Subject: Inspection robot for outdoor substations

Hello,

We look after unmanned substations and want a wheeled robot to walk the inspection rounds. It reads gauges, measures the temperature of joints and bushings, and goes back to its dock by itself. We expect to take 80 a year.

It carries a 30x zoom camera and a thermal camera; allow 2 kg for what they weigh. Looking level, the lenses must be at least 800 mm above the ground. The view must go round and round without unwinding, and from 25° below level to 80° above.

Our paths are 1.2 m wide, with 800 mm gates. The robot must turn round on the path without scrubbing the surface. Expect ramps of 15° and 20 mm steps between slabs, with all wheels kept on the ground. Leave 50 mm of ground clearance. It should do 1 m/s and run 8 hours on a charge. Keep it within 950 mm long, 1,250 mm high with the cameras at any angle, and 70 kg. Two people must be able to lift it briefly, and push it when its battery is flat.

Two things are fixed. Our 5G router measures 260 x 250 x 30 mm, has eight aerials and must sit in the open. Our docks charge 38.4 V batteries through three sprung contacts in a level row, 16 mm apart and 293 mm above the ground.

It lives outdoors all year, in rain, dust, sun and frost: IP55. It must stop when it touches someone, have an emergency stop within reach of a person beside it, and stay put on a ramp when power fails.

We want a solid mid-priced machine, neither a toy nor a showpiece. You are, I understand, a normal special-machine builder with machining, sheet metal, painting and electrical assembly, and regular suppliers for castings, forgings, plastics, rubber, gears, printing and circuit boards.

Regards,
Substation maintenance

**Design reasoning**

**What the ground asks of each wheel**

My mass estimate is 80 kg, not the 70 asked, so I size everything for 80: 196 N a wheel. I take a 20° ramp as the design case, to have something in hand over 15°. It needs 80 × 9.81 × sin 20° × 0.13 m / 4 = 8.7 N m a wheel on average, and more at the lower pair. Lifting one wheel over a 20 mm step takes 196 N × 0.069 m = 13.6 N m for a moment.

**Turning without scrubbing**

Skid steering is the cheapest layout. With a wheelbase of 420 and a track of 390, and a grip of 0.8, each wheel would push with about 115 N while sliding sideways. That is 15 N m at every turn, nearly twice the climb, and it wears paving and tyres. So all four wheels steer through ±90° and all four drive. The steering axis passes through the tyre's middle, so turning a standing wheel takes only about 0.8 × 196 N × 0.0225 m = 3.5 N m. The robot turns in a circle just under 1 m, and can also crab.

**Keeping four wheels down**

On rigid legs only the solid tyres give. At about 150 N/mm, a 20 mm step under one wheel would shift 150 × 20 / 4 = 750 N, so a wheel would lift. Each leg is therefore a short fork inboard of its wheel. A milled carrier slides on two 16 mm rods, 86 apart, in dry polymer bushes. Two springs of 3.43 N/mm, compressed by 20.5 mm, carry 141 N, which is the sprung load. The same step now shifts 6.9 × 20 / 4 = 34 N and moves each slide 5 mm, within its 8 up and 17 down. The slide is parallel to the steering axis, so travel leaves track and steering angle alone.

**Wheel and steering drives**

A 150 W gearmotor sits partly inside each rim: 0.48 N m × 35 × 0.85 = 14 N m, with a 25 N m peak. At 485°/s on a 130 mm radius it makes 1.1 m/s. Its 0.5 N m brake gives 17.5 N m at the wheel and holds the ramp. A brake over 0.65 N m could lift the tail in a stop downhill.

The A356 rims are sand cast and turned, which suits 320 a year. The tyres are solid rubber, vulcanised on and keyed into two grooves, so there is nothing to puncture.

Steering uses a 60 W servo, a 50:1 reducer and a 20:40 gear pair: 0.19 × 50 × 2 × 0.8 = 15 N m. In a sideways skid, 157 N at the floor acts 318 mm below the bearings. That is 50 N m, or about 0.9 kN on each of two angular contact bearings whose lines of force meet the axis 55 mm apart. The shaft is hollow: its 20 mm bore passes the motor lead with its 18.7 mm plug already on.

**A plate, a keel and a mast**

An 8 mm 6061 plate carries everything. It is laser-cut, drilled and tapped, and also serves as heat sink for the electronics screwed to it. The 10 kg battery hangs below in a folded 5052 keel, which keeps the weight low; the three dock contacts sit in its tail. The keel narrows toward its foot, to leave the wheels room to steer.

For the head I compare a load-bearing tower with a mast inside a cover. A formed plastic tower creeps in the sun, and a metal one needs a large folded and welded shape. Four 20 mm bars, 399 long, carry the head. The tower keeps weather out, and bears nothing heavier than its hatch, buttons, sensors and a small aerial. A lifting column would add an axis that the 800 mm lens height doesn't need.

**Holding the view still**

A spur drive would need a brake to hold the tilt and, on a ramp, the pan too. A worm with a lead angle of 4.8° holds itself as long as friction stays at 0.10 or more, which is a friction angle of 6°. That depends on using a grease without friction modifiers. Both axes use the same type of stepper, worm and bearing unit. Tilt gives 0.52 N m × 40 × 0.42 = 8.7 N m, which I rate at 8.5; I estimate that it needs 7. Pan gives 7 N m at 60°/s. A ten-way slip ring lets it turn endlessly.

The cameras stand on a folded sled inside a gasketed nylon case, with windows on O-rings, a heater fan, a membrane vent and a wiper. The hood outside only takes sun and knocks.

**A skin for eighty robots a year**

Injection tools for panels this large don't pay at 80 a year. Printing them would be slow and would leave many joints. Vacuum-formed 3 mm ASA needs one-sided tools; in return it wants drafted walls and a 3 mm radius inside each crease. Eight panels are bonded into a tail half and a nose half. The small covers with wells and lips are sintered PA12, without tools. Plates and sheet brackets are laser-cut, and folded where needed. Legs, carriers, gear cases and worm brackets are milled from 6061; bearing housings and shafts are turned.

**Power and stopping**

The 38.4 V, 30 Ah battery holds 1,152 Wh. Eight hours at an estimated average of 110 W take 880 Wh.

Two stop buttons, the nose bumper and a watchdog feed a two-channel safety relay. It cuts the drives and closes the wheel brakes, while computer and radio stay on. The bumper covers both wheel tracks. Near an obstacle, scanner and ultrasonic sensors slow the robot to 0.6 m/s. The bumper trips within 10 mm and has 70 mm more to stop in, which takes 0.6² / 0.14 = 2.6 m/s². That leaves out the delay of relay and brakes, which uses up 6 mm every 10 ms and still has to be worked out. Its underside is bevelled, or it would ground at the foot of a 20° ramp with the nose on its buffers. A release button frees the brakes for pushing, fed if need be by an outside 36 V pack.

**Building and servicing**

Steering joints go onto the plate first, then mast, keel, bay and head. The forks are built on the bench and bolted on; wheel motors and wheels follow. The shell goes on near the end, before only the bumper.

For service, half a shell comes off by four screws. Each of the bay's two doors has two thumb screws, and each lid under the shell two screws. A hatch in the tower opens onto pan drive and slip ring.

**Check against the brief**

- Lens height: met, 938 mm looking level.
- View: met, endless pan and −30° to +90° tilt. At full tilt the head clears tower and aerials by only a few millimetres. The aerials' play must be added up, and the tilt stopped nearer the 80° asked if they touch.
- Camera load of 2 kg: to be tested.
- Path and gate: met, a turning circle under 1 m, and 624 mm wide over the aerials; about 650 with the wheels turned square. That leaves (800 − 650) / 2 = 75 mm a side at a gate, to be checked again with safety edges on the flanks.
- No scrubbing: to be tested. The wheels roll round the turn, but each twists on the spot as it is steered at a standstill.
- Ramp: to be tested. Torque suffices, but the springs let the body lean, and I estimate that it tips at about 27°.
- 20 mm steps: to be tested on level ground, missed on a 15° ramp. On level ground each slide moves 5 of its 8 mm; on a 15° ramp the lower pair already rests on its buffers, and an upper wheel may lift. Stiffer springs with more upward travel must be worked out. The ground clearance has only 4 mm to spare for that and for the tyres' wear together, and the tyre at full bump only 4 mm under the cross block, so it needs more room there. The bumper must still clear a ramp's foot with the nose that much lower.
- Ground clearance: met, 54 mm at full bump: 56 under the rods' lower screws, less the (196 + 8 × 6.9) / 150 = 1.7 mm that the tyre gives. Apart from the wheels, nothing is lower. That is on new tyres: they must be changed before 4 mm of their 5 mm tread is gone.
- Speed: met, 1.1 m/s.
- Eight hours: to be tested. They use 76 % of the battery, so little is left for detours. The robot already makes for the dock at 25 %, and frost and ageing can take the rest, so a larger battery or a lower draw must be worked out.
- Length and height: met, about 840 mm, which leaves 110 for a tail edge, and 1,093 mm at the worst tilt.
- Mass: missed, about 80 kg. The four driven legs and their wheels alone make up about 28 kg. Question to the buyer: will that do if it is lifted without its battery?
- Lifting: missed at 80 kg, to be tested at 70. Two bow handles give four hands a hold, but 20 kg a hand is 40 kg a person, from about 220 mm above the ground. The battery must come out by hand first, for (80 − 10) / 2 = 35 kg a person. It is screwed inside the keel, so its way out has to be worked out.
- Pushing: to be tested, and missed after a stop in a turn. With a flat battery it needs the spare pack, the gearboxes drag, and the wheels stay steered as they stopped. The pack must also feed the steering and its controls, to straighten them. A circuit that does so without feeding the flat battery too has to be worked out.
- Router: met for its size, eight aerials and open place, on an outside bracket. This stands on the 3 mm ASA deck, whose creep in the sun isn't worked out; if it sags, a strut from the chassis must carry it.
- Dock: met for the contacts' height and spacing. They lie about 60 mm inside the tail's end, and deeper behind a tail edge, so it is to be tested whether the dock's head reaches them without pressing that edge.
- IP55: to be tested.
- Frost: missed for charging. The battery's lithium iron phosphate cells must not be charged below 0 °C, so it needs a heater, fed by the dock.
- Stop on touch: to be tested forward, and only from 0.6 m/s. If the sensors miss someone at 1.1 m/s, stopping within the foam would take 8.6 m/s², more than the tyres grip. Missed backward and sideways: there is no bumper there, so the robot moves at 0.2 m/s. Safety edges must cover tail and flanks, beyond the turned wheels, yet leave dock contacts, battery and handles free. An outdoor safety scanner on the nose must stop the robot before a touch at full speed, and let it go on by itself once the way is clear. Their room has to be worked out, and their weight saved elsewhere.
- Emergency stop: met from both sides, behind and ahead, by a button on each side wall of the tower. On the back wall, over the router, a button would take fingers only, and from the left one would have to reach across the tower.
- Staying put without power: met by the brakes, 17.5 N m a wheel against an average of 8.7 on 20°.
- Cost: not costed. Only a parts list priced for 80 a year can show whether it is mid-priced.
- Strength of the legs: to be tested. I estimate 135 MPa in the rods at a kerb strike, against a yield of 240. Their fatigue, which hard anodising worsens, is still to be calculated.

**Not yet fit to meet people or be carried**

The model that follows doesn't yet have stiffer springs with more travel, a battery that comes out by hand, a spare pack that feeds the steering, safety edges on tail and flanks, a safety scanner on the nose, or a battery heater. All six hold up its release.

design.py (build123d, millimetres) builds the pieces and their assembly, and ends with product, the parts list, where each made piece names the folder of its shop programs. Its other words: bodies: what moves as one, the first standing still; joins: how the copies of a body hold; joints: a tree, each at 0 in the pose drawn; stops: copies that meet at the end of a range; couples: gears, screws, belts and cables; rolls: how it runs on the floor; springs: their two ends; cables: drawn only; order: each copy with the way it comes from, and how far; show: about six seconds of the product at work; along: threaded on before the wire is fixed; bends: pressed aside as the other moves; yearly: how many are made in a year; spec: the ratings, loads, sizes and flows of such a product; drives: what moves each axis; tools: tool points with their payload. Part 1 of 6:

FILE: design.py
"""Substation inspection robot: four steered and driven wheels, a fixed tower, a pan-tilt camera head and a 5G router.

x is to the robot's right, y forward, z up."""
import functools
import math

from build123d import *


# ---------------------------------------------------------------- Axes
HALF_TRACK, HALF_BASE, AXLE_Z = 195, 210, 130
CORNERS = {"rear left": (-1, -1), "rear right": (1, -1), "front left": (-1, 1), "front right": (1, 1)}
SPOT_TURN = math.degrees(math.atan2(HALF_BASE, HALF_TRACK))
STEER_LOCK, TILT_RANGE = 90, (-30, 90)
STEER_STOP, TILT_STOPS = 95, (-32, 91)  # where metal meets, just past the controller's limits

# ---------------------------------------------------------------- Wheel and leg: z runs outward along the axle, y is up
TYRE_R, TYRE_W, TYRE_BORE_R, TYRE_CROWN, TYRE_SHOULDER = 130, 90, 108, 5, 8
TREAD_BLOCKS, TREAD_DEPTH, TREAD_GAP, TREAD_RIB_Z, TREAD_NOTCH_Z = 24, 5, 9, 2, 24
RIM_R, RIM_HALF, RIM_INSIDE_R, RIM_DRAFT = TYRE_BORE_R, 42, 101.5, 1.5
RIM_CHAMFER = 1  # round the hub and inside both lips, wide enough to clean up on the cast skin
RIM_GROOVE_W, RIM_GROOVE_DEPTH, RIM_GROOVE_Z = 6, 1.5, 20  # the tyre is vulcanised onto the rim and keys into two grooves
SPOKES, SPOKE_W, SPOKE_T, SPOKE_DRAFT, SPOKE_FLARE = 8, 15, 10, 8, 10
HUB_Z, HUB_R, HUB_PILOT_D, WHEEL_PCD = (26, 38), 40, 32, 50  # wheel flange: four M6 on a 50 circle
COVER_Z, COVER_D, COVER_WELL, HUB_CAP_D, HUB_CAP_T = (38, 59), (78, 54), (11, 6.5), 50, 3
HUB_CAP_RECESS, HUB_CAP_EYE_D, HUB_CAP_PCD = 34, 4, 22
LEG_Z, LEG_R, LEG_HALF, LEG_REBATE, LEG_NECK_HALF, LEG_NECK_Z = (-76, -52), 48, 32, 2, 31, -66
MOTOR_PILOT_D, MOTOR_PILOT_L, MOTOR_PCD = 62, 14, 82
CHANNEL_W, LEAD_GROMMET_L = 12, 10  # the motor's lead leaves its carrier by a square channel, in a grommet
BLOCK_SLOT_W, LEAD_SLOT_W = 10, 16
LEAD_GRIP_D, LEAD_GRIP_DEPTH, LEAD_GRIP_DROP = 14, 15, 5  # a split plug in the cross block's end holds the motor's lead off the tyre
BLOCK_T, BLOCK_BOSS, BLOCK_COUNTERBORE, LEG_SCREW_X, LEG_SCREW_RISE = 12, (18, 14), (11, 6), 19, 6  # the block is thin over the tyre, and takes the leg on a boss
LUG, LUG_ROOT_R, STOP_SCREW_AT, STOP_HEAD_D, STOP_WASHER = (24, 27), 8.5, 60, 10, (6.4, 12, 1.6)  # the leg's lug swings between two screw heads under the chassis plate
CAN_D, CAN_BORE, CAN_LENGTH, CAN_FLANGE = 67, 61, 51, (94, 6)
CAN_SEAL, CAN_SEAL_SEAT = (60, 2.5), (64, 3.2)  # the O-ring is squeezed 20 % between motor and can

# ---------------------------------------------------------------- Suspension, in the wheel's frame: the motor's carrier slides on two rods of the leg, under two coil springs
BUMP, DROOP = 8, 17  # the wheel's travel up and down from where the robot's weight sets it
ROD_D, ROD_X, ROD_SEAT, ROD_THREAD, ROD_WASHER = 16, 43, 24, 20, (6.6, 22, 2)  # ISO 7094
FORK_HALF, CROWN_H, CROWN_CHAMFER, CROWN_ROOT_R = 55, 30, 7, 5.5  # the chamfers swing past handle and skirt
CARRIER_FOOT_Y, CARRIER_SADDLE, CARRIER_ROOT_R = -40, (31, 42), 8.5  # the saddle's half width and y
GUIDE_BUSH, GUIDE_FLANGE = (16.1, 18, 17), (24, 1)  # they run dry, and their friction damps the springs
SPRING_WIRE, SPRING_D, SPRING_COILS, SPRING_FREE, SPRING_L = 2.2, 25.5, 5.5, 52.5, 32
BUMP_STOP_D, REBOUND_T, BUFFER_GRIP = 20, 3, 0.2  # both buffers grip the rod; the upper one also centres the spring

# ---------------------------------------------------------------- The joint that steering, pan and tilt share: z runs from the shaft's flange to its nut
STEER_Z, PAN_Z, TILT_X = 284, 759, -92
SHAFT_FLANGE, SHAFT_SPIGOT, SHAFT_BORE, SHAFT_PCD = (62, 8), (26, 3), 20, 48  # the bore passes the wheel motor's M15 plug
SEAL = (35, 55, 7)
SEAL_Z = 10
TIGHT = 0.015  # outer rings, keys and dowels are pressed into seats that are this much smaller
SLIP, LEAD_IN = 0.02, 0.5  # and what is pushed in by hand has a seat that is this much larger
BEARING = (30, 55, 13)  # 7006 B, a pair back to back
BEARING_ZS = (18, 37)
GEAR_Z, GEAR_HUB, GEAR_W = 50, (38, 4), 14
MESH_Z = GEAR_Z + GEAR_HUB[1] + GEAR_W / 2
NUT_Z, NUT, NUT_PITCH, SHAFT_END = 68, (45, 9), 1.5, 77  # locknut KMK6, M30 x 1.5
RELIEF = (27.6, 3)
KEY, KEY_Z, KEY_DEPTH = (6, 14), 57.5, 3.5  # DIN 6885 A 6 x 6 x 14
HOUSING_D, HOUSING_Z, HOUSING_FLANGE_D, HOUSING_FLANGE_Z, HOUSING_SHOULDER_D, HOUSING_PCD = 65.8, (9, 50), 86, (20, 30), 49, 76
HOUSING_HOLE_D, HOUSING_PILOT_D = 66, HOUSING_D + 2 * SLIP  # as cut, and as bored
PLUG_Z, PLUG_L, PLUG_GRIP = 9, 12, 0.3  # a rubber plug shuts each shaft's bore against water; a split one goes into the bore's mouth once its lead is through
MODULE, BACKLASH, TOOTH_CHAMFER, GEAR_TEETH, PINION_TEETH, ENCODER_TEETH = 1.5, 0.12, 1, 40, 20, 24
PINION_AT, ENCODER_AT = MODULE * (GEAR_TEETH + PINION_TEETH) / 2, -MODULE * (GEAR_TEETH + ENCODER_TEETH) / 2
PINION_Z, PINION_W, PINION_HUB, PINION_BORE, PINION_KEY = 53, 16, (22, 10), 10, (3, 6.4)
ENCODER_GEAR_Z, ENCODER_GEAR_W, ENCODER_HUB, ENCODER_BORE = 57, 8, (18, 13), 6
SPACER_D, SPACER_BORE, SPACER_L = 9, 5.5, 46
# The gear case is piloted on the bearing housing, carries the servo shaft's far end in a bush, and locates the support plate by two dowels.
CASE_H, CASE_FLOOR, CASE_END_R, CASE_CORNER_R, CASE_SCREW = 44, 10, 22, 6.5, (39, 10)
PINION_BUSH = (10.02, 14, 8)
SUPPORT_T, SUPPORT_R, SUPPORT_END_R, SUPPORT_WAY_D = 5, 45, 25, 24
SERVO_PILOT_D, SERVO_PCD, ENCODER_PILOT_D, ENCODER_PCD = 26, 35, 16, 28

# ---------------------------------------------------------------- Worm drive of pan and tilt, in the joint's frame
WORM_D, WORM_HALF, WORM_NECK_D, WORM_SET_Z = 18, 12, 13, 22
HELIX = math.degrees(math.asin(MODULE / WORM_D))
WORM_LEAD = round(math.pi * MODULE / math.cos(math.radians(HELIX)), 3)
WORM_TIP = 1  # width of the groove's floor
WORM_AT = 39.2  # the bracket shifts 0.25 in its screw holes to take up the backlash
WORM_WHEEL_R = 32.4  # beside the throat
WORM_BEARING, WORM_BEARING_Z = (10, 22, 6), 30.5  # 6900
WORM_SHIM = (18, 21.9, 0.5)  # chosen at assembly for an end float of 0.02 to 0.05
BRACKET_X, BRACKET_BACK_X, BRACKET_HALF, BRACKET_CHEEK, BRACKET_H, BRACKET_CORNER = (18.5, 60), 51, 39, 10, 44, 6.5
BRACKET_WEB_Z, BRACKET_ACCESS_D = (12, 34), 6.5  # the motor's screws go in through the far cheek, above and below the web
BRACKET_SCREW_Y = BRACKET_HALF - BRACKET_CHEEK / 2
BRACKET_SCREWS = [(x, side * BRACKET_SCREW_Y) for x in (33, 47.5) for side in (-1, 1)]
# The pan drive's bracket hangs by two ears, on screws that a key reaches from below through the tower's hatch. With them out,
# bracket, worm and motor swing forward round the right front post and leave through the hatch as one.
BRACKET_EAR_X, BRACKET_EAR_H = 80, 12
PAN_BRACKET_SCREWS = [(x, side * BRACKET_SCREW_Y) for x in (65.5, 74.5) for side in (-1, 1)]
NEMA_PITCH, NEMA_TAP, NEMA_PILOT, NEMA_SHAFT, STEPPER_L = 31, 4.5, (22, 2), 5, 70  # NEMA 17
NEMA_PLAY = 0.3  # round the pilot, so that the motor is centred by its shaft in the worm and by nothing else
MOUNT_T = 8
MOUNT_Z = HOUSING_FLANGE_Z[1] + MOUNT_T

# ---------------------------------------------------------------- Chassis, keel and bay
CHASSIS_T = 8
CHASSIS_Z = STEER_Z + HOUSING_FLANGE_Z[1]
DECK_Z = CHASSIS_Z + CHASSIS_T
SHEET, STOUT, END_T = 2, 3, 8  # thicknesses; the two sheets are bent to an inside radius of their thickness
BAY_Y = (-346, 332)
BAY = [(130, DECK_Z), (130, 362), (88, 428)]  # x, z
CHASSIS_X, TAIL_EAR_X, CHASSIS_Y = 241, 248, (-302, 294)
LEDGE = 12  # under each door, with two slots for its tabs
CHASSIS = [(BAY[0][0], BAY_Y[0] - LEDGE), (BAY[0][0], CHASSIS_Y[0]), (TAIL_EAR_X, CHASSIS_Y[0]), (TAIL_EAR_X, -262), (CHASSIS_X, -250), (CHASSIS_X, CHASSIS_Y[1]), (BAY[0][0], CHASSIS_Y[1]), (BAY[0][0], BAY_Y[1] + LEDGE)]
# The bay's cover stays round the mast. A lid at each end is tucked under it and comes off by two screws once its door is out
LID_YS, LID_LAP, COVER_FOOT_X, COVER_SCREW = (-109, 74), 10, 149, (143, 70)
TAPE_W, TAPE_T, TAPE_GAP, TAPE_BEND = 6, 3, 2, 1  # sponge tape, squeezed by a third, runs round each lid
BAY_WINDOW, BAY_END_SCREW_X, BAY_ROOF_SCREW_X = ((24, 120), (328, 366)), 12, 60
DOOR, LATCH = [(130, 323), (130, 362), (109, 395)], (77, 373)
DOOR_GASKET_T, DOOR_GAP, LATCH_SHOULDER_D = 3, 2, 7  # the thumb screws' shoulders leave the sponge squeezed by a third
LATCH_NECK_D, TETHER_PLAY = 12, 0.6  # the left thumb screw turns freely in the eye of a strap, which keeps it on the service door
TETHER = (46, 4, 1.5)  # length, width, thickness
TAB_X, TAB_W, TAB_DEPTH, TAB_SLOT = 100, 20, 4, (22, 6)
BUTTON_AT, SOCKETS_AT, GAUGE_AT, GAUGE_HOLE = (-104, 346), [(-54, 342), (40, 342)], (90, 346), (57, 28)
NOSE_LAMP, RESET_AT, RELEASE_AT = (102, 346), (-68, 346), (68, 346)
# The safety edge is a foam bumper across both wheel tracks at the height of the axles, and clears the foot of a 20 degree ramp. It trips within 10 and gives
# 70 more, which stops the robot from the 0.6 m/s that scanner and ultrasonic sensors slow it to near any obstacle; it backs and crabs at 0.2 m/s
EDGE_Y, EDGE_Z, EDGE_HALF, EDGE_SCREWS = (355, 455), (85, 145), (245, 205), [(x, z) for x in (-55, 55) for z in (97, 123)]
EDGE_BEVEL = (60, 25)  # run and rise under the bumper's front, for coming down a ramp with the nose on its bump buffers
EDGE_BRACKET_W, EDGE_BRACKET_ZS, EDGE_BRACKET_SCREWS = 140, (155, 262), [(side * x, z) for x, z in ((25, 182), (55, 250)) for side in (-1, 1)]  # it lies on the keel's nose
EDGE_SOCKET_Z, EDGE_SOCKET_ROOM, EDGE_LEAD_AT, EDGE_LEAD_HOLE_D, EDGE_CABLE_D = 215, 28, (71, 270), 14, 4
HEAVY, HEAVY_BEND = 5, 8  # thickness and inside radius of the bent brackets
# Each handle takes two hands, one ahead of the centre of mass and one behind it, and hangs free under the skirt
HANDLE_X, HANDLE_PITCH, HANDLE_H, HANDLE_D, HANDLE_BEND, HANDLE_THREAD = 226, 220, 90, 20, 22, 16
KEEL = [(2, 158), (48, 158), (48, 205), (85, 237), (85, CHASSIS_Z - SHEET), (108, CHASSIS_Z - SHEET)]  # x, z
KEEL_Y, KEEL_HALF, KEEL_END_INSET = -7, 313, 2
KEEL_END_AT = KEEL_HALF - KEEL_END_INSET - END_T / 2
KEEL_NOSE_Y, KEEL_NOSE_T = KEEL_Y + KEEL_HALF, END_T + KEEL_END_INSET  # flush with the keel's sides
KEEL_SCREW_X, KEEL_SCREW_YS, BATTERY_SCREW = 99, (-270, 0, 270), (22, 180)
KEEL_END_SCREWS = [(KEEL[1][0], 180), (KEEL[3][0], 255), (KEEL[3][0], 298)]  # x, z
BATTERY, BATTERY_HALF, BATTERY_OUTLET_Y = [(43, 160), (43, 212), (79, 243), (79, 304)], 225, -105
CONTACT_Z, CONTACT_BLOCK, CONTACT_SPIGOT, CONTACT_PITCH, CONTACT_SCREW = 293, (68, 34, 6), (50, 18, 10), 16, (29.5, 12.5)
CONTACT_HEAD, CONTACT_STEM, CONTACT_RECESS, CONTACT_SEAT = (13, 2), (5, 23), (52, 22), 4.5  # the contacts stand in a raised frame
CABLE_HOLE_D, MAST_HOLE_D, POST_HOLE_D, BATTERY_HOLE_D, SOCKET_HOLE_D = 20, 52, 26, 28, 16.3
# The ways through the bay's grommets, which are split so that leads go in with their plugs on: x, y and the cable's diameter
SIDE_WAYS = {"power": (-3.5, 0, 7), "CAN": (5, 0, 4)}
TOWER_WAYS = {"microphone": (-18, -6, 4), "side stop": (18, 6, 4), "air": (18, -6, 3), "stop": (6, -18, 4), "speaker": (6, 18, 4), "puck": (-6, -18, 3), "pan": (6, 6, 4), "tilt": (-6, 6, 4),
              "head power": (-6, -6, 4), "head data": (6, -6, 4)}
MAST_WAYS = {**TOWER_WAYS, "scanner data": (-6, 18, 4), "scanner power": (-18, 6, 3)}
BATTERY_WAYS = {"power": (0, 0, 9), "data": (-8.5, 0, 3)}
SHELL_SOCKETS_AT = [(x, -80) for x in (-30, 0, 30)]  # where the leads of the router and both whips part from the bay
WHEEL_CABLE_D, ROUTER_CABLE_D = 8, 4

# ---------------------------------------------------------------- Mast, turret frame and head frame
POST_D = 20
PAN_PLATE_Z = PAN_Z - MOUNT_Z
POST_L = PAN_PLATE_Z - DECK_Z
POST_AT, PAN_PLATE, PAN_PLATE_NOTCH = (64, 72), (84, 85, 16), (26, 50)
POST_FLAT, SCANNER_SCREW_ZS, SCANNER_BRACKET_W, SCANNER_BRACKET_END = 1, (455, 488), 148, (240, 442)  # the bracket's far y and low z
SLIP_RING_PCD = 35
# A sponge bulkhead on the posts, above the scanner's notch, shuts the pan drive's room against dust and spray. The tower's taper squeezes its edge.
BULKHEAD_Z, BULKHEAD_T, BULKHEAD_GRIP = 525, 12, 1.5
PAN_PLUG_HEAD, PAN_WAYS = (24, 3), {"tilt": (0, 3.5, 4), "head": (0, -3, 5)}  # its collar is flush with the turret's floor
TURRET_BASE_T, TURRET_BASE_HALF, TURRET_Y, TURRET_SIDE_R, TURRET_SIDE_NOSE_Z = 6, 68, (-105, 58), 43, 795
TURRET_FLOOR_Z = PAN_Z + TURRET_BASE_T
TURRET_SIDE_X = -TILT_X - MOUNT_Z
TURRET_SIDE_SCREW_YS, TURRET_DOWEL_YS, TURRET_DOWEL, TIE_Z, TIE_SCREW_Z = (-70, 40), (-88, 22), (4, 12), (767, 801), 786
DOWEL_SLOT_L = 6  # each side's front dowel stands in a slot, which takes up the scatter of the dowels' distance
IDLER_BEARING, STUB_NECK_D, STUB_SHOULDER, STUB_BORE = (20, 32, 7), 35, (23.5, 1), 14  # 6804; its outer ring floats in the side plate
STOP_PIN, STOP_PIN_AT, STUB_PIN_Z, STUB_PIN_DEPTH = (6, 16), 22, 24.5, 7.5  # a pin in the stub swings between two in the side plate
ARM_T, ARM_Y, ARM_Z = 6, (-126, 112), (892, 928)
HEAD_FLOOR_Z = 886
SLED_Z, SLED_Y, SLED_TOP_Z, SLED_SCREW_YS, SLED_SCREW_Z = HEAD_FLOOR_Z + SHEET, (-100, 110.5), 922, (-80, 0, 85), 913
SLED_UNITS = {"zoom": (42, 55, 70), "thermal": (-48, 62, 40), "wiper": (-2, 80, 20), "video": (0, -42, 30), "heater": (-48, 4, 14), "converter": (-4, 26, 36)}  # x, y, screw pitch
# The face frame runs back into a case that shuts the cameras in against a gasket on the sled; hood and covers only keep off sun and knocks.
CAMERA_CASE, CAMERA_WALL, CAMERA_RIM = (76, -78.5, 992), 2.5, (85, 5.5)  # half width, back, top; half width, thickness
CAMERA_PORT = (42, 950, 12.4)  # x, z, diameter: in its back wall, the head's socket on the right and a membrane vent on the left
CAMERA_CASE_SCREWS, HOOD_FOOT_SCREWS = [(side * 81.5, y) for side in (-1, 1) for y in (-66, 16, 98)], [(-60, -91), (60, -91)]

# ---------------------------------------------------------------- Router
ROUTER, ROUTER_CORNER, ROUTER_FOOT, ROUTER_LEAN = (260, 250, 30), 22, (0, -347, 497), 37
TOP_ANTENNAS = [(-89, -9), (-49, 0), (33, 0), (72, 0)]  # x, splay
SIDE_ANTENNAS, ANTENNA_DEPTH, ANTENNA_FOLD = (134, 174), 19, 100
ROUTER_BRACKET_W, ROUTER_BRACKET_Y, ROUTER_BRACKET_TOP, ROUTER_SCREWS = 110, (-288, -236), 205, [(x, y) for x in (-40, 40) for y in (165, 193)]

# ---------------------------------------------------------------- Electrics
BOARD, BOARD_Y, BOARD_T, STANDOFF_L = (150, 100), -252, 1.6, 10
BOARD_HOLES = [(x, y) for x in (-70, 0, 70) for y in (-45, 45)]
BOARD_PLUGS = {"battery": (-26, 37), "contactor": (26, 37), "rear left": (-65, 24), "front left": (-65, 0), "rear right": (65, 24), "front right": (65, 0), "chopper": (-54, 44), "steppers": (2, 15),
               "button": (-56, -42), "24 V": (-42, -42), "12 V": (-28, -42), "rescue": (-12, -32), "cameras": (-65, -23), "relay": (14, -42), "coil": (28, -42), "release": (42, -42), "hold": (56, -42)}
BOARD_PLUG_Z = DECK_Z + STANDOFF_L + BOARD_T + 10
MAIN_FUSE_AT = (0, 33)
BOARD_PEGS = [(BOARD_PLUGS[corner][0] + 3 * sx, BOARD_PLUGS[corner][1] + y) for corner, (sx, _) in CORNERS.items() for y in (-8, 8)]  # of the Mega-Fit sockets
EAR_T, EAR, SOCKET_H, SOCKET_FLOOR = 3, 6, 6, 3
MOTOR_SOCKET_AT, MOTOR_SOCKET = (34, 0), (15, 10)  # on each driver: M15 x 1, and its height
PLUGS = {"motor": (18.7, 42, 15, 8), "edge": (15, 45, 12, 6), "head": (10, 35, 8, 6)}  # diameter, length, thread, and how far it screws on
UNITS = {  # length between the ears, width, height, and the sockets on top
    "driver": (88, 64, 30, [(x, y) for x in (-34, 0, 34) for y in (-23, 0, 23) if (x, y) != MOTOR_SOCKET_AT]), "converter": (62, 54, 30, [(-20, 0), (20, -18), (20, 0), (20, 18)]),
    "contactor": (42, 42, 44, [(-10, 0), (10, 0), (0, 12)]), "controller": (92, 76, 24, [(x, y) for x in (-36, -24, -12, 0, 12, 24, 36) for y in (-28, 0, 28)]),
    "computer": (150, 130, 44, [(x, y) for x in (-50, -25, 0, 25, 50) for y in (-54, 54)]), "switch": (84, 52, 26, [(x, y) for x in (-24, 0, 24) for y in (-13, 13)]),
    "relay": (100, 30, 24, [(x, 0) for x in range(-44, 45, 11)]), "chopper": (56, 30, 24, [(-18, 0), (18, 0)])}
# Every unit in the bay lies under a lid, straight on the chassis plate with heat-conducting paste: the plate's underside is the heat sink.
DRIVER_AT, CONVERTER_AT, CONTACTOR_Y = (184, 62), (66, -159), -160
CONTROLLER_AT, SWITCH_AT, COMPUTER_AT, RELAY_AT, CHOPPER_AT = (-58, 126), (62, 126), (-14, 232), (96, 232), (-102, -258)

# ---------------------------------------------------------------- Body shell
# A tail half and a nose half, which part at the waist and come off by four screws each. A half is four formed panels: a deck,
# two skirts and a fascia, bonded in a jig over strips behind their seams. Each is a sum of blocks; a block is the room behind its flat facets,
# and a facet is three of its outer corners, on the right side.
WALL, DRAFT, OVERRUN = 3, 3, 12  # overrun: how far a tool goes on past the trim line
EDGE_R = 3  # inside each crease, since a hot sheet needs a radius
CORE, BOND_LINE, WAIST_GAP = WALL + EDGE_R, 0.2, 1.6
STRIP_T, STRIP_LEG, STRIP_BEND, LAP, LAP_X = 2, 14, 6, (70, 22), 147
PANEL_SEAL_T = 1.2  # 1.5 rubber, as squeezed
TAIL_SEAM, NOSE_SEAM, CREASE_Z, SKIRT_Z = -308, 300, 396, 266  # the seams follow the creases
BROW_IN, BROW_OUT, BROW_SEAM, RIDGE = (86, -341, 471), (256, -319, 469), (261, TAIL_SEAM, 470), (180, -160, 494)
CREASE, CREASE_BACK, SHELF_OUT, FANG = (278, TAIL_SEAM, CREASE_Z), (269, -316, 398), (250, -320, 367), (252, TAIL_SEAM, SKIRT_Z)
WAIST_TOP, WAIST, WAIST_LOW = (243, -20, 465), (250, -20, CREASE_Z), (246, -20, SKIRT_Z)
PEAK, PEAK_IN, SHOULDER = (208, 90, 508), (186, 20, 486), (251, 200, 478)
HIP, NOSE_BROW, NOSE_HIP, NOSE_LOW = (264, 90, CREASE_Z), (234, NOSE_SEAM, 460), (251, NOSE_SEAM, CREASE_Z), (247, NOSE_SEAM, SKIRT_Z)

TAIL_TOP_BLOCK = [
    (BROW_IN, BROW_SEAM, RIDGE), (BROW_SEAM, RIDGE, WAIST_TOP), (BROW_SEAM, CREASE, WAIST_TOP), (CREASE, WAIST_TOP, WAIST),
    ((0, -160, 494), RIDGE, (0, 40, 488)), ((0, 40, 488), (1, 40, 488), (0, 60, 400))]
FIN_BLOCK = [
    (PEAK, WAIST_TOP, PEAK_IN), (PEAK, WAIST_TOP, SHOULDER), (PEAK, SHOULDER, NOSE_BROW), (PEAK, PEAK_IN, NOSE_BROW), (WAIST_TOP, SHOULDER, HIP), (SHOULDER, HIP, NOSE_HIP),
    (SHOULDER, NOSE_HIP, NOSE_BROW), (WAIST_TOP, HIP, WAIST), ((150, 0, 470), (150, 1, 470), (140, 0, 400)), ((0, -60, 470), (1, -60, 470), (0, -70, 400))]
BONNET_BLOCK = [
    ((0, 130, 492), (1, 130, 492), (0, -60, 492)), ((0, 130, 492), (1, 130, 492), NOSE_BROW), ((170, 130, 492), (170, -60, 492), (235, 130, 472)),
    (NOSE_BROW, (220, -60, 460), (240, NOSE_SEAM, CREASE_Z)), ((0, -60, 492), (1, -60, 492), (0, -70, 400))]
TAIL_SKIRT_BLOCK = [(CREASE, WAIST, WAIST_LOW), (CREASE, WAIST_LOW, FANG)]
NOSE_SKIRT_BLOCK = [(HIP, WAIST, WAIST_LOW), (HIP, WAIST_LOW, NOSE_LOW), (HIP, NOSE_HIP, NOSE_LOW)]

TAIL_BLOCK = [
    (BROW_IN, BROW_OUT, (256, -319, 367)), (BROW_IN, (0, -341, 471), (0, -341, 0)), (BROW_IN, BROW_SEAM, RIDGE),
    (BROW_SEAM, CREASE, CREASE_BACK), (FANG, CREASE, CREASE_BACK), (CREASE_BACK, SHELF_OUT, FANG)]
ARCH_FOOT, ARCH_KNEE = (177, -350, 347), (112, -350, 447)
ARCH_BLOCK = [
    (ARCH_FOOT, ARCH_KNEE, (0, -350, 447)), (ARCH_KNEE, (0, -350, 447), (0, -340, 471)), ((0, -340, 470), (1, -340, 470), (0, -300, 473)),
    (ARCH_FOOT, ARCH_KNEE, (199, -326, 369)), ((86, -340, 471), ARCH_KNEE, (176, -329, 424)), (ARCH_FOOT, (199, -326, 369), (199, -326, 300))]
SHELF_TIP, SHELF_TIP_IN, CHIN = (229, -387, 311), (139, -387, 311), (231, -366, 288)
BUMPER_BLOCK = [(SHELF_OUT, SHELF_TIP, SHELF_TIP_IN), (SHELF_TIP, SHELF_TIP_IN, CHIN), (SHELF_OUT, SHELF_TIP, FANG)]
TAIL_UNDERSIDE = [(CHIN, (0, -366, 288), (228, TAIL_SEAM, 284)), (CHIN, (228, TAIL_SEAM, 284), FANG)]

NOSE_IN, NOSE_OUT, NOSE_CORNER = (86, 328, 455), (228, 313, 455), (242, 310, CREASE_Z)
NOSE_BLOCK = [
    (NOSE_IN, NOSE_OUT, (228, 313, 300)), (NOSE_IN, (0, 328, 455), (0, 328, 0)), BONNET_BLOCK[1], (NOSE_BROW, NOSE_HIP, NOSE_CORNER), (NOSE_LOW, NOSE_HIP, NOSE_CORNER)]
NOSE_ARCH_BLOCK = [
    ((170, 338, 347), (110, 338, 442), (0, 338, 442)), ((110, 338, 442), (0, 338, 442), (0, 327, 456)), ((0, 327, 453), (1, 327, 453), (0, 290, 456)),
    ((170, 338, 347), (110, 338, 442), (190, 316, 369)), ((170, 338, 347), (190, 316, 369), (190, 316, 300))]
NOSE_CHIN = (222, 348, 327)  # the slope under it aims the cliff sensors over the safety edge, 390 ahead of the tyres: 1.5 stopping distances on wet paving
NOSE_SHELF, NOSE_TIP, NOSE_TIP_IN = (238, 311, 365), (220, 356, 338), (139, 356, 338)
NOSE_BUMPER_BLOCK = [(NOSE_SHELF, NOSE_TIP, NOSE_TIP_IN), (NOSE_TIP, NOSE_TIP_IN, NOSE_CHIN), (NOSE_SHELF, NOSE_TIP, (243, NOSE_SEAM, SKIRT_Z))]
NOSE_FOOT_Z, NOSE_TRIM = 284, 2  # the slope is trimmed square short of its foot, and leaves no feather edge
NOSE_UNDERSIDE = [(NOSE_CHIN, (0, *NOSE_CHIN[1:]), (0, NOSE_SEAM, NOSE_FOOT_Z))]
ARCH_OPENING = [(139, 200), (139, 364), (94, 439)]  # x, z, at the arch's face
WHEEL_ARCHES = [[(-338, 230), (-276, 300), (-120, 300), (-36, 230)], [(36, 230), (120, 300), (268, 300), (330, 230)]]  # y, z
GRILLE = [(104, 470), (250, 470), (243, 440), (138, 440)]  # x, z
GRILLE_TOP, GRILLE_LEAN, GRILLE_FLARE = 464, 16, 42
GRILLE_SLOT, GRILLE_PITCH, GRILLE_SLOTS, GRILLE_X, GRILLE_Z = 2.5, 6, 17, 139, (447, 461)

# ---------------------------------------------------------------- Tower, turret and head
PAN_Y, TILT_Y, TILT_Z = -22, -62, 826
TOWER_FOOT_Z, TOWER_TOP_Z = 500, 756
TOWER_GAP, RAIN_STEP_H, MAST_NOTCH = 1.5, 6, (78, 94)
TOWER_FOOT, TOWER_TOP = (138, 130, 32), (114, 92, 37)  # half width, half length, corner
BAND_Z = (758, 772)
TURRET_HALF, TURRET_R, TURRET_NOSE_Z = 78, 47, 802
HEAD_TOP, HEAD_CREASE, HEAD_CORNER = (110, -124, 1022), (100, -156, 967), (134, -100, 946)
HEAD_LOW_Z, HEAD_BROW_Z, HEAD_FRONT_Y, NOTCH_Y = 865, 1006, 135, -118
HEAD_BLOCK = [
    (HEAD_TOP, (0, *HEAD_TOP[1:]), (0, HEAD_FRONT_Y, HEAD_BROW_Z)), (HEAD_TOP, (0, *HEAD_TOP[1:]), HEAD_CREASE),
    (HEAD_CREASE, (0, *HEAD_CREASE[1:]), (0, NOTCH_Y, HEAD_FLOOR_Z)), (HEAD_TOP, HEAD_CREASE, HEAD_CORNER), (HEAD_CREASE, HEAD_CORNER, (115, -105, HEAD_LOW_Z)),
    (HEAD_TOP, HEAD_CORNER, (134, 115, 940)), (HEAD_CORNER, (134, 115, 940), (120, -88, HEAD_LOW_Z)),
    ((0, HEAD_FRONT_Y, 0), (1, HEAD_FRONT_Y, 0), (0, HEAD_FRONT_Y, 1)), ((134, 112, 940), (114, HEAD_FRONT_Y, 940), (106, HEAD_FRONT_Y, HEAD_BROW_Z)),
    ((0, HEAD_FRONT_Y, 890), (1, HEAD_FRONT_Y, 890), (0, 100, HEAD_LOW_Z)), ((0, 0, HEAD_LOW_Z), (1, 0, HEAD_LOW_Z), (0, 1, HEAD_LOW_Z))]
CHEEK_X, CHEEK_R, CHEEK_FRONT_Y = (88, 114), 42, 5

SHELL_FIXINGS, DIMPLE_D = [(TAIL_EAR_X, -280), (CHASSIS_X, -60), (CHASSIS_X, 50), (CHASSIS_X, 272)], 21  # x, y
DIMPLE_HOLE_D, SHELL_WASHER = 5, (3.2, 9, 0.8)  # room for the plastic to grow in the sun; ISO 7093
TAIL_SONAR, NOSE_SONAR = (230, 406), (206, 414)  # x, z
CLIFF_X, CLIFF_YS, CLIFF_PITCH = 181, (-345, 326), 40
CLIFF_FAN = 30  # degrees: each sensor's zones fan out across the robot, and see the floor 55 or more outside the tyres when it crabs
WHIP_FOOT, WHIP_WAY = (141, -259, 486), (56, -29, 248)
ROUTER_PAD_Z, ROUTER_PAD_X, ROUTER_BACKING, ROUTER_FEET = 492, 84, (108, 50), [(x, y) for x in (-42, 42) for y in (-280, -256)]
LIDAR, LIDAR_PITCH, LIDAR_LEAD = (0, 185, 514), 60, (5, -57, 4)  # on a bracket from the mast, clear of the shell
TOWER_SCREWS = [(x, PAN_Y + y) for x in (-76, 76) for y in (-35, 35)]
PUCK_Z, PORT_Z = 730, 564
STOP_Z = 650  # a stop button stands free on each side wall of the tower, where a palm strikes it from behind, beside or ahead
# A hatch in the tower's front opens onto the pan drive and the slip ring, and carries the speaker
HATCH_Z, HATCH, HATCH_OPENING, SPEAKER_V, HATCH_SCREWS = 681, (140, 134), (114, 108), -16, [(x, y) for x in (-64, 64) for y in (-60, 0, 60)]
SCANNER_NOTCH_TOP = 521
TURRET_BACK_SCREW, TURRET_FRONT_SCREW = (45, 795), (58, 785)  # x, z
HEAD_SCREW = (95, 920)  # x, z
SEAM = 0.4
TURRET_LAP, TURRET_LAP_Z = (7, 5, 1.5, 0.3), 38  # back, forward, thickness, play: the front cover's lap over the seam's gasket
FACE_Y, FACE, FACE_Z, FACE_T, FACE_WALL, FRAME_SCREW = 120, (168, 92), 944, STOUT, 9, (60, 123)
WINDOWS = {"zoom": (42, 938, 56), "thermal": (-48, 938, 40)}  # x, z, diameter
LAMP_AT, WIPER_AT, WIPER_SWEEP = (-8, 972), (-2, 908), 75
WIPER_SEAL, WIPER_SEAL_SEAT = (5, 1.5), (7.4, 2.1)
LAMP_ROOM_D = 23  # in the face plate: the lamp's washer seals on the camera case itself
WINDOW_FLANGE, WINDOW_CORD, WINDOW_GLAND, WINDOW_SCREW_MARGIN = 2, 2.5, 1.95, 28  # four screws close round each window keep its O-ring squeezed by 22 %
CAP_D, CAP_T, CAP_PITCH = 64, 6, 36

# ================================================================ Helpers
UP, DOWN, FORWARD, BACKWARD, RIGHT, LEFT = (0, 0, 1), (0, 0, -1), (0, 1, 0), (0, -1, 0), (1, 0, 0), (-1, 0, 0)
PITCH = {3: 0.5, 4: 0.7, 5: 0.8, 6: 1, 8: 1.25}
CLEARANCE = {3: 3.4, 4: 4.5, 5: 5.5, 6: 6.6, 8: 9}
COUNTERSINK = {3: 6.72, 4: 8.96, 6: 13.44}  # ISO 10642


def circle_of(d, count=4, start=45):
    return [(d / 2 * math.cos(a), d / 2 * math.sin(a)) for a in (math.radians(start + 360 * k / count) for k in range(count))]


def outline(points, plane=Plane.XY):
    return plane * Face(Wire.make_polygon([(u, v, 0) for u, v in points]))


def rounded(width, height, radius):
    face = Face.make_rect(width, height)
    return face.fillet_2d(radius, face.vertices())


def prism(points, plane, start, end):
    """A polygon drawn in the plane, from start to end along its normal."""
    return Solid.extrude(outline(points, plane.offset(start)), plane.z_dir * (end - start))


def block(x, y, z):
    return Solid.make_box(x[1] - x[0], y[1] - y[0], z[1] - z[0], Plane((x[0], y[0], z[0])))


def rod(d, start, end, plane=Plane.XY):
    """A cylinder along the plane's normal."""
    return Solid.make_cylinder(d / 2, abs(end - start), plane.offset(min(start, end)))


def axis(at, way):
    return Plane(at, z_dir=way)


def seat_bore(d, floor, mouth, plane=Plane.XY):
    """A bore along the plane's normal, with a lead-in at its mouth."""
    step = math.copysign(LEAD_IN, mouth - floor)
    return plane * Solid.revolve(section([(0, floor), (d, floor), (d, mouth - step), (d + 2 * LEAD_IN, mouth), (0, mouth)]), 360, Axis.Z)


def both_sides(half):
    return [*half, *((-u, v) for u, v in reversed(half))]


def section(profile):
    """The half section of a round piece, from (diameter, z) corners."""
    return outline([(d / 2, z) for d, z in profile], Plane.XZ)


def ring(bore, d, z0, z1):
    return section([(bore, z0), (d, z0), (d, z1), (bore, z1)])


def hull(circles, plane=Plane.XY):
    """The face inside a band round circles (u, v, radius) that are listed in order round it."""
    pairs = list(zip(circles, circles[1:] + circles[:1]))
    turn = math.copysign(1, sum(a[0] * b[1] - a[1] * b[0] for a, b in pairs) or 1)
    normals = [math.atan2(b[1] - a[1], b[0] - a[0]) - turn * math.acos((a[2] - b[2]) / math.dist(a[:2], b[:2])) for a, b in pairs]
    on = lambda c, t: (c[0] + c[2] * math.cos(t), c[1] + c[2] * math.sin(t), 0)
    edges = []
    for k, (circle, following) in enumerate(pairs):
        t0, t1 = normals[k - 1], normals[k]
        if circle[2]:
            edges.append(Edge.make_three_point_arc(on(circle, t0), on(circle, t0 + turn * ((turn * (t1 - t0)) % math.tau) / 2), on(circle, t1)))
        edges.append(Edge.make_line(on(circle, t1), on(following, t1)))
    return plane * Face(Wire(edges))


def inset(points, by):
    """An open line of corners, moved to its left."""
    ways = [(Vector(b) - Vector(a)).normalized() for a, b in zip(points, points[1:])]
    lefts = [Vector(-w.Y, w.X) for w in (ways[0], *ways, ways[-1])]
    return [tuple(Vector(p) + (a + b) * (by / (1 + a.dot(b))))[:2] for p, a, b in zip(points, lefts, lefts[1:])]


def bent(points, t, r=None):
    """The section of a bent sheet: points are the corners of one face, the metal lies on their left, the inside radius is r, or else t."""
    inner, r = inset(points, t), r or t
    face = outline([*points, *reversed(inner)])
    for k in range(1, len(points) - 1):
        left = (Vector(points[k]) - Vector(points[k - 1])).cross(Vector(points[k + 1]) - Vector(points[k])).Z > 0
        for corner, radius in ((points[k], r + t if left else r), (inner[k], r if left else r + t)):
            face = face.fillet_2d(radius, [min(face.vertices(), key=lambda v: math.dist((v.X, v.Y), corner))])
    return face


def drilled(at, along, d, depth, **more):
    return {"at": tuple(at), "along": tuple(along), "d": d, "depth": depth, **more}


def tapped(at, along, m, length, through=False):
    """A tapped hole; a blind one is drilled three pitches deeper than its thread."""
    thread = length + 2.5 * PITCH[m] if through else length
    return drilled(at, along, round(m - PITCH[m], 1), round(thread + (2 if through else 3) * PITCH[m], 1), tap=m, tap_depth=round(thread, 1))


def reamed(at, along, d, depth):
    return drilled(at, along, round(d - 0.2, 1), depth, ream=d)


def passing(at, along, m, thickness, sunk=False):
    return drilled(at, along, CLEARANCE[m], thickness + 1, **({"countersink": COUNTERSINK[m]} if sunk else {}))


def drill(holes):
    """Cuts the holes from the piece that is being built. Threads are plain, at their major diameter."""
    tools = []
    for h in holes:
        d, depth = h["d"], h["depth"]
        mouth = h.get("tap") or h.get("ream") or d
        steps = [(mouth, -h.get("tap_depth", depth)), (d, -h.get("tap_depth", depth)), (d, -depth)]
        top = [(h["countersink"], 0), (mouth, (mouth - h["countersink"]) / 2)] if "countersink" in h else [(mouth, 0)]
        corners = list(dict.fromkeys([(0, 0), *top, *steps, (0, -depth - 0.3 * d)]))
        tools.append(axis(h["at"], -Vector(h["along"])) * Solid.revolve(section(corners), 360, Axis.Z))
    add(tools, mode=Mode.SUBTRACT)


def thread(d, start, end, male=False, pitch=None):
    return {"male": male, "d": d, "pitch": pitch or PITCH[d], "from": list(start), "to": list(end)}


def toothed(teeth, pitch, root, tip, flanks):
    """Involute teeth, one of them on +x; flanks: for each side, how far it lies from the tooth's middle on the pitch circle, and its pressure angle."""
    involute = lambda a: math.tan(a) - a
    on = lambda r, a: (r * math.cos(a), r * math.sin(a), 0)
    base = max(pitch * math.cos(pressure) for _, pressure in flanks.values())
    foot = base if base > root + 0.1 else root

    def flank(side, r):
        width, pressure = flanks[side]
        return side * (width / pitch + involute(pressure) - involute(math.acos(min(pitch * math.cos(pressure) / r, 1))))

    edges, step = [], math.tau / teeth
    for a in (k * step for k in range(teeth)):
        for side in flanks:
            edges.append(Edge.make_three_point_arc(*(on(r, a + flank(side, r)) for r in (foot, (foot + tip) / 2, tip))))
            if foot > root:
                edges.append(Edge.make_line(on(root, a + flank(side, foot)), on(foot, a + flank(side, foot))))
        left, right = a + flank(-1, tip), a + flank(1, tip)
        edges.append(Edge.make_three_point_arc(on(tip, left), on(tip, (left + right) / 2), on(tip, right)))
        edges.append(Edge.make_line(on(root, a + flank(1, foot)), on(root, a + step + flank(-1, foot))))
    return Face(Wire(edges))


def gear_outline(teeth):
    """Spur teeth of 20 degrees."""
    pitch = MODULE * teeth / 2
    return toothed(teeth, pitch, pitch - 1.25 * MODULE, pitch + MODULE, dict.fromkeys((-1, 1), (math.pi * MODULE / 4 - BACKLASH / 2, math.radians(20))))


def chamfer_teeth(teeth, end, inward):
    """Breaks the ends of the teeth that slide into mesh."""
    tip = MODULE * (teeth + 2)
    revolve(section([(tip - 2 * TOOTH_CHAMFER, end), (tip + 2, end), (tip + 2, end + inward * (TOOTH_CHAMFER + 1))]), Axis.Z, mode=Mode.SUBTRACT)


# ================================================================ Faceted bodies
def faceted(facets, inside, wall=0.0, both=False):
    """The solid behind the facets, less a wall; both: with their mirror images on the left."""
    solid = Solid.make_box(700, 1000, 900, Plane((-350, -500, 220)))
    seen = set()
    for side in (1, -1) if both else (1,):
        for facet in facets:
            a, b, c = (Vector(side * x, y, z) for x, y, z in facet)
            normal = (b - a).cross(c - a).normalized()
            normal = normal if normal.dot(a - Vector(inside)) > 0 else -normal
            key = tuple(round(v, 4) + 0 for v in (*normal, normal.dot(a)))
            if key not in seen:
                seen.add(key)
                solid = solid.split(Plane(a - normal * wall, z_dir=normal), Keep.BOTTOM)
    return solid


def octagon(half_width, half_length, corner, wall=0.0):
    w, l, c = half_width - wall, half_length - wall, corner - wall * (2 - math.sqrt(2))
    return both_sides([(w - c, PAN_Y - l), (w, PAN_Y - l + c), (w, PAN_Y + l - c), (w - c, PAN_Y + l)])


def taper(low, z0, high, z1):
    return Solid.make_loft([outline(low, Plane.XY.offset(z0)).outer_wire(), outline(high, Plane.XY.offset(z1)).outer_wire()], ruled=True)


TAIL_FACE = Plane((0, BROW_IN[1] - BROW_IN[0] * (BROW_OUT[1] - BROW_IN[1]) / (BROW_OUT[0] - BROW_IN[0]), 0),
                  x_dir=(BROW_OUT[0] - BROW_IN[0], BROW_OUT[1] - BROW_IN[1], 0), z_dir=(BROW_OUT[1] - BROW_IN[1], BROW_IN[0] - BROW_OUT[0], 0))
GRILLE_FLOOR = Plane(TAIL_FACE.location * Pos(0, GRILLE_TOP, 0) * Rot(GRILLE_LEAN, 0, 0))


def level(z, way=UP):
    return axis((0, 0, z), way)


def flared(corners, way, angle):
    """The facets round a closed line of corners, which lean outward by that angle along the way."""
    corners, way = [Vector(c) for c in corners], Vector(way)
    middle, facets = sum(corners, Vector()) / len(corners), []
    for a, b in zip(corners, corners[1:] + corners[:1]):
        out = (b - a).cross(way).normalized()
        facets.append((tuple(a), tuple(b), tuple(b + way + out * math.copysign(math.tan(math.radians(angle)), out.dot(a - middle)))))
    return facets


def cone(d, seat, height, angle):
    """A boss that widens from its seat backward."""
    return Solid.make_cone(d / 2, d / 2 + height * math.tan(math.radians(angle)), height, axis(seat.origin, -seat.z_dir))


def past(plane, solid):
    return solid.split(plane, Keep.TOP)


# A formed panel's sharp core: its tool is EDGE_R larger all round, and its outside a wall larger again.
@functools.cache
def top_core():
    base = CREASE_Z - OVERRUN
    ends = [((0, y + s * OVERRUN, 520), (1, y + s * OVERRUN, 520), (0, y + s * (OVERRUN + 7), base)) for y, s in ((TAIL_SEAM, -1), (NOSE_SEAM, 1))]
    fin = past(level(base), faceted(FIN_BLOCK + ends, (200, 150, 420), CORE))
    plinth = taper(octagon(*TOWER_FOOT, CORE - 24), TOWER_FOOT_Z - CORE - 24, octagon(*TOWER_FOOT, CORE - 4), TOWER_FOOT_Z - CORE)
    rain_step = taper(octagon(*TOWER_FOOT, CORE + WALL + 1), TOWER_FOOT_Z - CORE - 2, octagon(*TOWER_FOOT, CORE + WALL + 10), RAIN_STEP_Z - CORE)
    pad = both_sides([(ROUTER_PAD_X, y) for y in ROUTER_BRACKET_Y])
    router_pad = taper([(x + math.copysign(16, x), y + math.copysign(16, y - sum(ROUTER_BRACKET_Y) / 2)) for x, y in pad], ROUTER_PAD_Z - CORE - 22, pad, ROUTER_PAD_Z - CORE)
    bosses = [cone(26, seat.offset(-CORE), 22, 30) for seat in WHIP_SEATS]
    deck = faceted(TAIL_TOP_BLOCK + ends, (0, -150, 420), CORE, True).fuse(faceted(BONNET_BLOCK + ends, (0, 100, 420), CORE, True), plinth, rain_step, router_pad, *bosses)
    return Compound([past(level(base), deck), fin, fin.mirror(Plane.YZ)])

@functools.cache
def skirt_core():
    """For the right side."""
    base, (y0, y1), (z0, z1) = CHASSIS_X - OVERRUN, (TAIL_SEAM - OVERRUN, NOSE_SEAM + OVERRUN), (SKIRT_Z - OVERRUN, CREASE_Z + OVERRUN)
    ends = flared([(290, y0, z0), (290, y1, z0), (290, y1, z1), (290, y0, z1)], LEFT, DRAFT)
    core = faceted(TAIL_SKIRT_BLOCK + ends, (0, 0, 330), CORE).fuse(faceted(NOSE_SKIRT_BLOCK + ends, (0, 0, 330), CORE))
    return past(axis((base, 0, 0), RIGHT), core).cut(*(cone(DIMPLE_D, axis(seat, LEFT).offset(EDGE_R), 30, 30) for seat in SHELL_SEATS))


def fascia_core(blocks, underside, face_y, seam):
    way = math.copysign(1, seam)
    opening = faceted(flared([(x, face_y, z) for x, z in both_sides(ARCH_OPENING)], (0, way, 0), DRAFT), (0, face_y, 330), -CORE)
    core = Solid.fuse(*(faceted(facets, (150, seam, 330), CORE, True) for facets in blocks))
    return past(axis((0, seam - way * OVERRUN, 0), (0, way, 0)), core).cut(opening, faceted(underside, (0, seam, 230), -CORE, True))


@functools.cache
def tail_core():
    mouth = [TAIL_FACE.from_local_coords(corner) for corner in GRILLE]
    grille = past(GRILLE_FLOOR.offset(-CORE), faceted(flared(mouth, BACKWARD, GRILLE_FLARE), sum(mouth, Vector()) / 4, -CORE))
    return fascia_core((TAIL_BLOCK, ARCH_BLOCK, BUMPER_BLOCK), TAIL_UNDERSIDE, ARCH_FOOT[1], TAIL_SEAM).cut(grille, grille.mirror(Plane.YZ))


@functools.cache
def nose_core():
    return fascia_core((NOSE_BLOCK, NOSE_ARCH_BLOCK, NOSE_BUMPER_BLOCK), NOSE_UNDERSIDE, NOSE_ARCH_BLOCK[0][0][1], NOSE_SEAM)


@functools.cache
def tower_core():
    low, high = octagon(*TOWER_FOOT), octagon(*TOWER_TOP)
    sides = [((*low[k - 1], TOWER_FOOT_Z), (*low[k], TOWER_FOOT_Z), (*high[k], TOWER_TOP_Z)) for k in range(8)]
    return past(level(TOWER_FOOT_Z - OVERRUN), faceted([*sides, [(*corner, TOWER_TOP_Z) for corner in high[:3]]], (0, PAN_Y, 600), CORE))


def turret_profile(wall=0.0):
    """The turret seen from the side: a barrel round the tilt axis on a sloping foot."""
    back, front = PAN_Y - TOWER_TOP[1] + wall, PAN_Y + TOWER_TOP[1] - wall
    return hull([(TILT_Y, TILT_Z, TURRET_R - wall), (front - 8 + wall, TURRET_NOSE_Z - 8, 8 - wall), (front, BAND_Z[1] - 2 * wall, 0), (back, BAND_Z[1] - 2 * wall, 0)], Plane.YZ)


def across(face, x0, x1):
    """A face of the plane x = 0, drawn out from x0 to x1."""
    return Solid.extrude(Pos(x0, 0, 0) * face, (x1 - x0, 0, 0))


@functools.cache
def turret_form(wall=0.0):
    band = prism(octagon(*TOWER_TOP, wall), Plane.XY, BAND_Z[0] - wall, BAND_Z[1] - wall)
    return band.fuse(across(turret_profile(wall), wall - TURRET_HALF, TURRET_HALF - wall))


def cheek_outline(wall=0.0):
    return hull([(TILT_Y, TILT_Z, CHEEK_R - wall), (CHEEK_FRONT_Y - wall, HEAD_FLOOR_Z + 2 * wall, 0), (NOTCH_Y + 1 + wall, HEAD_FLOOR_Z + 2 * wall, 0)], Plane.YZ)


@functools.cache
def head_form(wall=0.0):
    hood = faceted(HEAD_BLOCK, (0, 0, 950), wall, both=True).cut(block((-CHEEK_X[0] - wall, CHEEK_X[0] + wall), (-200, 200), (800, HEAD_FLOOR_Z + wall)))
    return hood.fuse(*(across(cheek_outline(wall), x0 + wall, x1 - wall) for x0, x1 in (CHEEK_X, (-CHEEK_X[1], -CHEEK_X[0]))))


def between(low, high, z, side):
    """The plane on one of the tower's eight sides, at height z in that side's middle."""
    f = (z - TOWER_FOOT_Z) / (TOWER_TOP_Z - TOWER_FOOT_Z)
    a, b, c = Vector(*low[side - 1], TOWER_FOOT_Z), Vector(*low[side], TOWER_FOOT_Z), Vector(*high[side], TOWER_TOP_Z)
    top = (Vector(*high[side - 1], TOWER_TOP_Z) + c) / 2
    return Plane((a + b) / 2 * (1 - f) + top * f, x_dir=b - a, z_dir=(b - a).cross(c - a))


def mirrored(plane):
    return axis((-plane.origin.X, plane.origin.Y, plane.origin.Z), (-plane.z_dir.X, plane.z_dir.Y, plane.z_dir.Z))


def on_face(a, b, x, z, way):
    """The plane at x, z on the upright facet through a and b."""
    slope = (b[1] - a[1]) / (b[0] - a[0])
    return axis((x, a[1] + slope * (x - a[0]), z), (-way * slope, way, 0))


PUCK_SEAT, STOP_SEAT, RIGHT_PORT, SIDE_STOP_SEAT, HATCH_SEAT, LEFT_PORT = (
    between(octagon(*TOWER_FOOT), octagon(*TOWER_TOP), z, side) for z, side in ((PUCK_Z, 0), (STOP_Z, 6), (PORT_Z, 1), (STOP_Z, 2), (HATCH_Z, 4), (PORT_Z, 7)))
SONAR_SEATS = [seat for right in (on_face(BROW_IN, BROW_OUT, *TAIL_SONAR, -1), on_face(NOSE_IN, NOSE_OUT, *NOSE_SONAR, 1)) for seat in (mirrored(right), right)]
WHIP_SEATS = [mirrored(axis(WHIP_FOOT, WHIP_WAY)), axis(WHIP_FOOT, WHIP_WAY)]
CLIFF_SEATS = [Plane((side * CLIFF_X, y, a[2] + slope * (y - a[1])), x_dir=RIGHT, z_dir=(0, -slope, 1))
               for y, (a, _, b) in zip(CLIFF_YS, (TAIL_UNDERSIDE[0], NOSE_UNDERSIDE[0])) for slope in [(b[2] - a[2]) / (b[1] - a[1])] for side in (-1, 1)]
SHELL_SEATS = [(x, y, CHASSIS_Z + CHASSIS_T / 2) for x, y in SHELL_FIXINGS]
RAIN_STEP_Z = TOWER_FOOT_Z + RAIN_STEP_H
ROUTER_SEAT = Plane(ROUTER_FOOT, x_dir=(1, 0, 0), z_dir=(0, -math.cos(math.radians(ROUTER_LEAN)), math.sin(math.radians(ROUTER_LEAN))))
ROUTER_CABLE = (70, -272)  # x, y


# ================================================================ Formed panels
POST_SPOTS = [(sx * POST_AT[0], PAN_Y + sy * POST_AT[1]) for sx, sy in CORNERS.values()]


def through_wall(seat, d, x=0, y=0):
    return drilled(seat.from_local_coords((x, y, 0)), -seat.z_dir, d, WALL + 1)


@functools.cache
def grown(core, by):
    first, *others = (solid.offset_3d([], by, kind=Kind.ARC) for solid in core.solids())
    return first.fuse(*others) if others else first


def formed(core, trim):
    """Adds the sheet as it lies on the tool, trimmed to a box."""
    add(grown(core, CORE))
    add(grown(core, EDGE_R), mode=Mode.SUBTRACT)
    add(trim, mode=Mode.INTERSECT)


TAIL_HALF, NOSE_HALF = -1, 1
HALF_YS = {TAIL_HALF: (TAIL_SEAM, WAIST[1] - WAIST_GAP / 2), NOSE_HALF: (WAIST[1] + WAIST_GAP / 2, NOSE_SEAM)}
DECK_HOLES = {
    TAIL_HALF: [*(passing((x, y, ROUTER_PAD_Z), DOWN, 4, WALL) for x, y in ROUTER_FEET), drilled((*ROUTER_CABLE, ROUTER_PAD_Z), DOWN, CABLE_HOLE_D, WALL + 1), *(through_wall(seat, 12.4) for seat in WHIP_SEATS)],
    NOSE_HALF: [drilled((side * (MAST_NOTCH[0] + 18), PAN_Y + y, RAIN_STEP_Z), DOWN, CLEARANCE[4], WALL + 1) for side in (-1, 1) for y in (20, 80)]}  # tooling holes, under the tower


def mast_notch(half):
    """Open to the waist, so that the deck slides in round the posts."""
    x, ys = MAST_NOTCH[0], (PAN_Y + half * MAST_NOTCH[1], PAN_Y - half * OVERRUN)
    face = outline([(-x, ys[0]), (x, ys[0]), (x, ys[1]), (-x, ys[1])], Plane.XY.offset(RAIN_STEP_Z))
    return face.fillet_2d(9, face.vertices())


def deck(half):
    with BuildPart() as panel:
        formed(top_core(), block((-300, 300), HALF_YS[half], (CREASE_Z, 600)))
        extrude(mast_notch(half), WALL + 1, dir=DOWN, mode=Mode.SUBTRACT)
        drill(DECK_HOLES[half])
    return panel.part


def make_tail_deck():
    return deck(TAIL_HALF)


def make_nose_deck():
    return deck(NOSE_HALF)


def skirt_holes(side, half):
    return [drilled((side * (x + WALL), y, z), (-side, 0, 0), DIMPLE_HOLE_D, WALL + 1) for x, y, z in SHELL_SEATS if (y - WAIST[1]) * half > 0]


def wheel_arch(half):
    face = outline(WHEEL_ARCHES[half > 0], Plane.YZ)
    return face.fillet_2d(12, face.vertices().group_by(Axis.Z)[-1])


@functools.cache
def right_skirt(half):
    with BuildPart() as skirt:
        formed(skirt_core(), block((CHASSIS_X, 300), HALF_YS[half], (SKIRT_Z, CREASE_Z - BOND_LINE)))
        add(across(wheel_arch(half), 200, 300), mode=Mode.SUBTRACT)
        drill(skirt_holes(1, half))
    return skirt.part


def left_skirt(half):
    right = right_skirt(half)
    with BuildPart() as skirt:
        mirror(right, Plane.YZ)
    return skirt.part


def make_left_tail_skirt():
    return left_skirt(TAIL_HALF)


def make_right_tail_skirt():
    return right_skirt(TAIL_HALF)


def make_left_nose_skirt():
    return left_skirt(NOSE_HALF)


def make_right_nose_skirt():
    return right_skirt(NOSE_HALF)


def fascia_holes(end):
    """For two ultrasonic and two cliff sensors; end: 0 the tail, 2 the nose."""
    return [through_wall(seat, 18.4) for seat in SONAR_SEATS[end:end + 2]] + [
        through_wall(seat.reverse(), d, x) for seat in CLIFF_SEATS[end:end + 2] for x, d in ((-CLIFF_PITCH / 2, CLEARANCE[3]), (0, 6), (CLIFF_PITCH / 2, CLEARANCE[3]))]


GRILLE_XS = [side * (GRILLE_X + k * GRILLE_PITCH) for side in (-1, 1) for k in range(GRILLE_SLOTS)]


def make_tail_fascia():
    with BuildPart() as fascia:
        formed(tail_core(), block((-300, 300), (-400, TAIL_SEAM - BOND_LINE), (200, 600)))
        with BuildSketch(Plane.XZ.offset(-TAIL_SEAM)):
            with Locations(*((x, sum(GRILLE_Z) / 2) for x in GRILLE_XS)):
                SlotCenterToCenter(GRILLE_Z[1] - GRILLE_Z[0], GRILLE_SLOT, rotation=90)
        extrude(amount=40, mode=Mode.SUBTRACT)
        drill(fascia_holes(0))
    return fascia.part


def make_nose_fascia():
    with BuildPart() as fascia:
        formed(nose_core(), block((-300, 300), (NOSE_SEAM + BOND_LINE, 400), (NOSE_FOOT_Z + NOSE_TRIM, 600)))
        drill(fascia_holes(2))
    return fascia.part


# Behind each long seam lies a strip, bent to the crease; the short seams between skirt and fascia get a bead of the same adhesive.
CREASE_SEAMS = {TAIL_HALF: (CREASE, WAIST, WAIST_TOP, WAIST_LOW, -130, 200), NOSE_HALF: (HIP, NOSE_HIP, SHOULDER, NOSE_LOW, 198, 150)}  # the crease's ends, a corner above, one below, the strip's y and length


def outward(a, b, c, way):
    normal = (Vector(b) - Vector(a)).cross(Vector(c) - Vector(a)).normalized()
    return normal if normal.dot(Vector(way)) > 0 else -normal


def crease_seat(half, side=1):
    """The plane across the crease at the strip's middle, with its origin on the inside of the panels, and half the angle between them."""
    *corners, y, _ = CREASE_SEAMS[half]
    a, b, above, below = (Vector(side * corner[0], *corner[1:]) for corner in corners)
    upper, lower = (outward(a, b, c, (side, 0, 0)) for c in (above, below))
    lean, out = math.radians(upper.get_angle(lower)) / 2, (upper + lower).normalized()
    return Plane(a + (b - a) * ((y - a.Y) / (b.Y - a.Y)) - out * (WALL / math.cos(lean)), x_dir=out, z_dir=b - a), lean
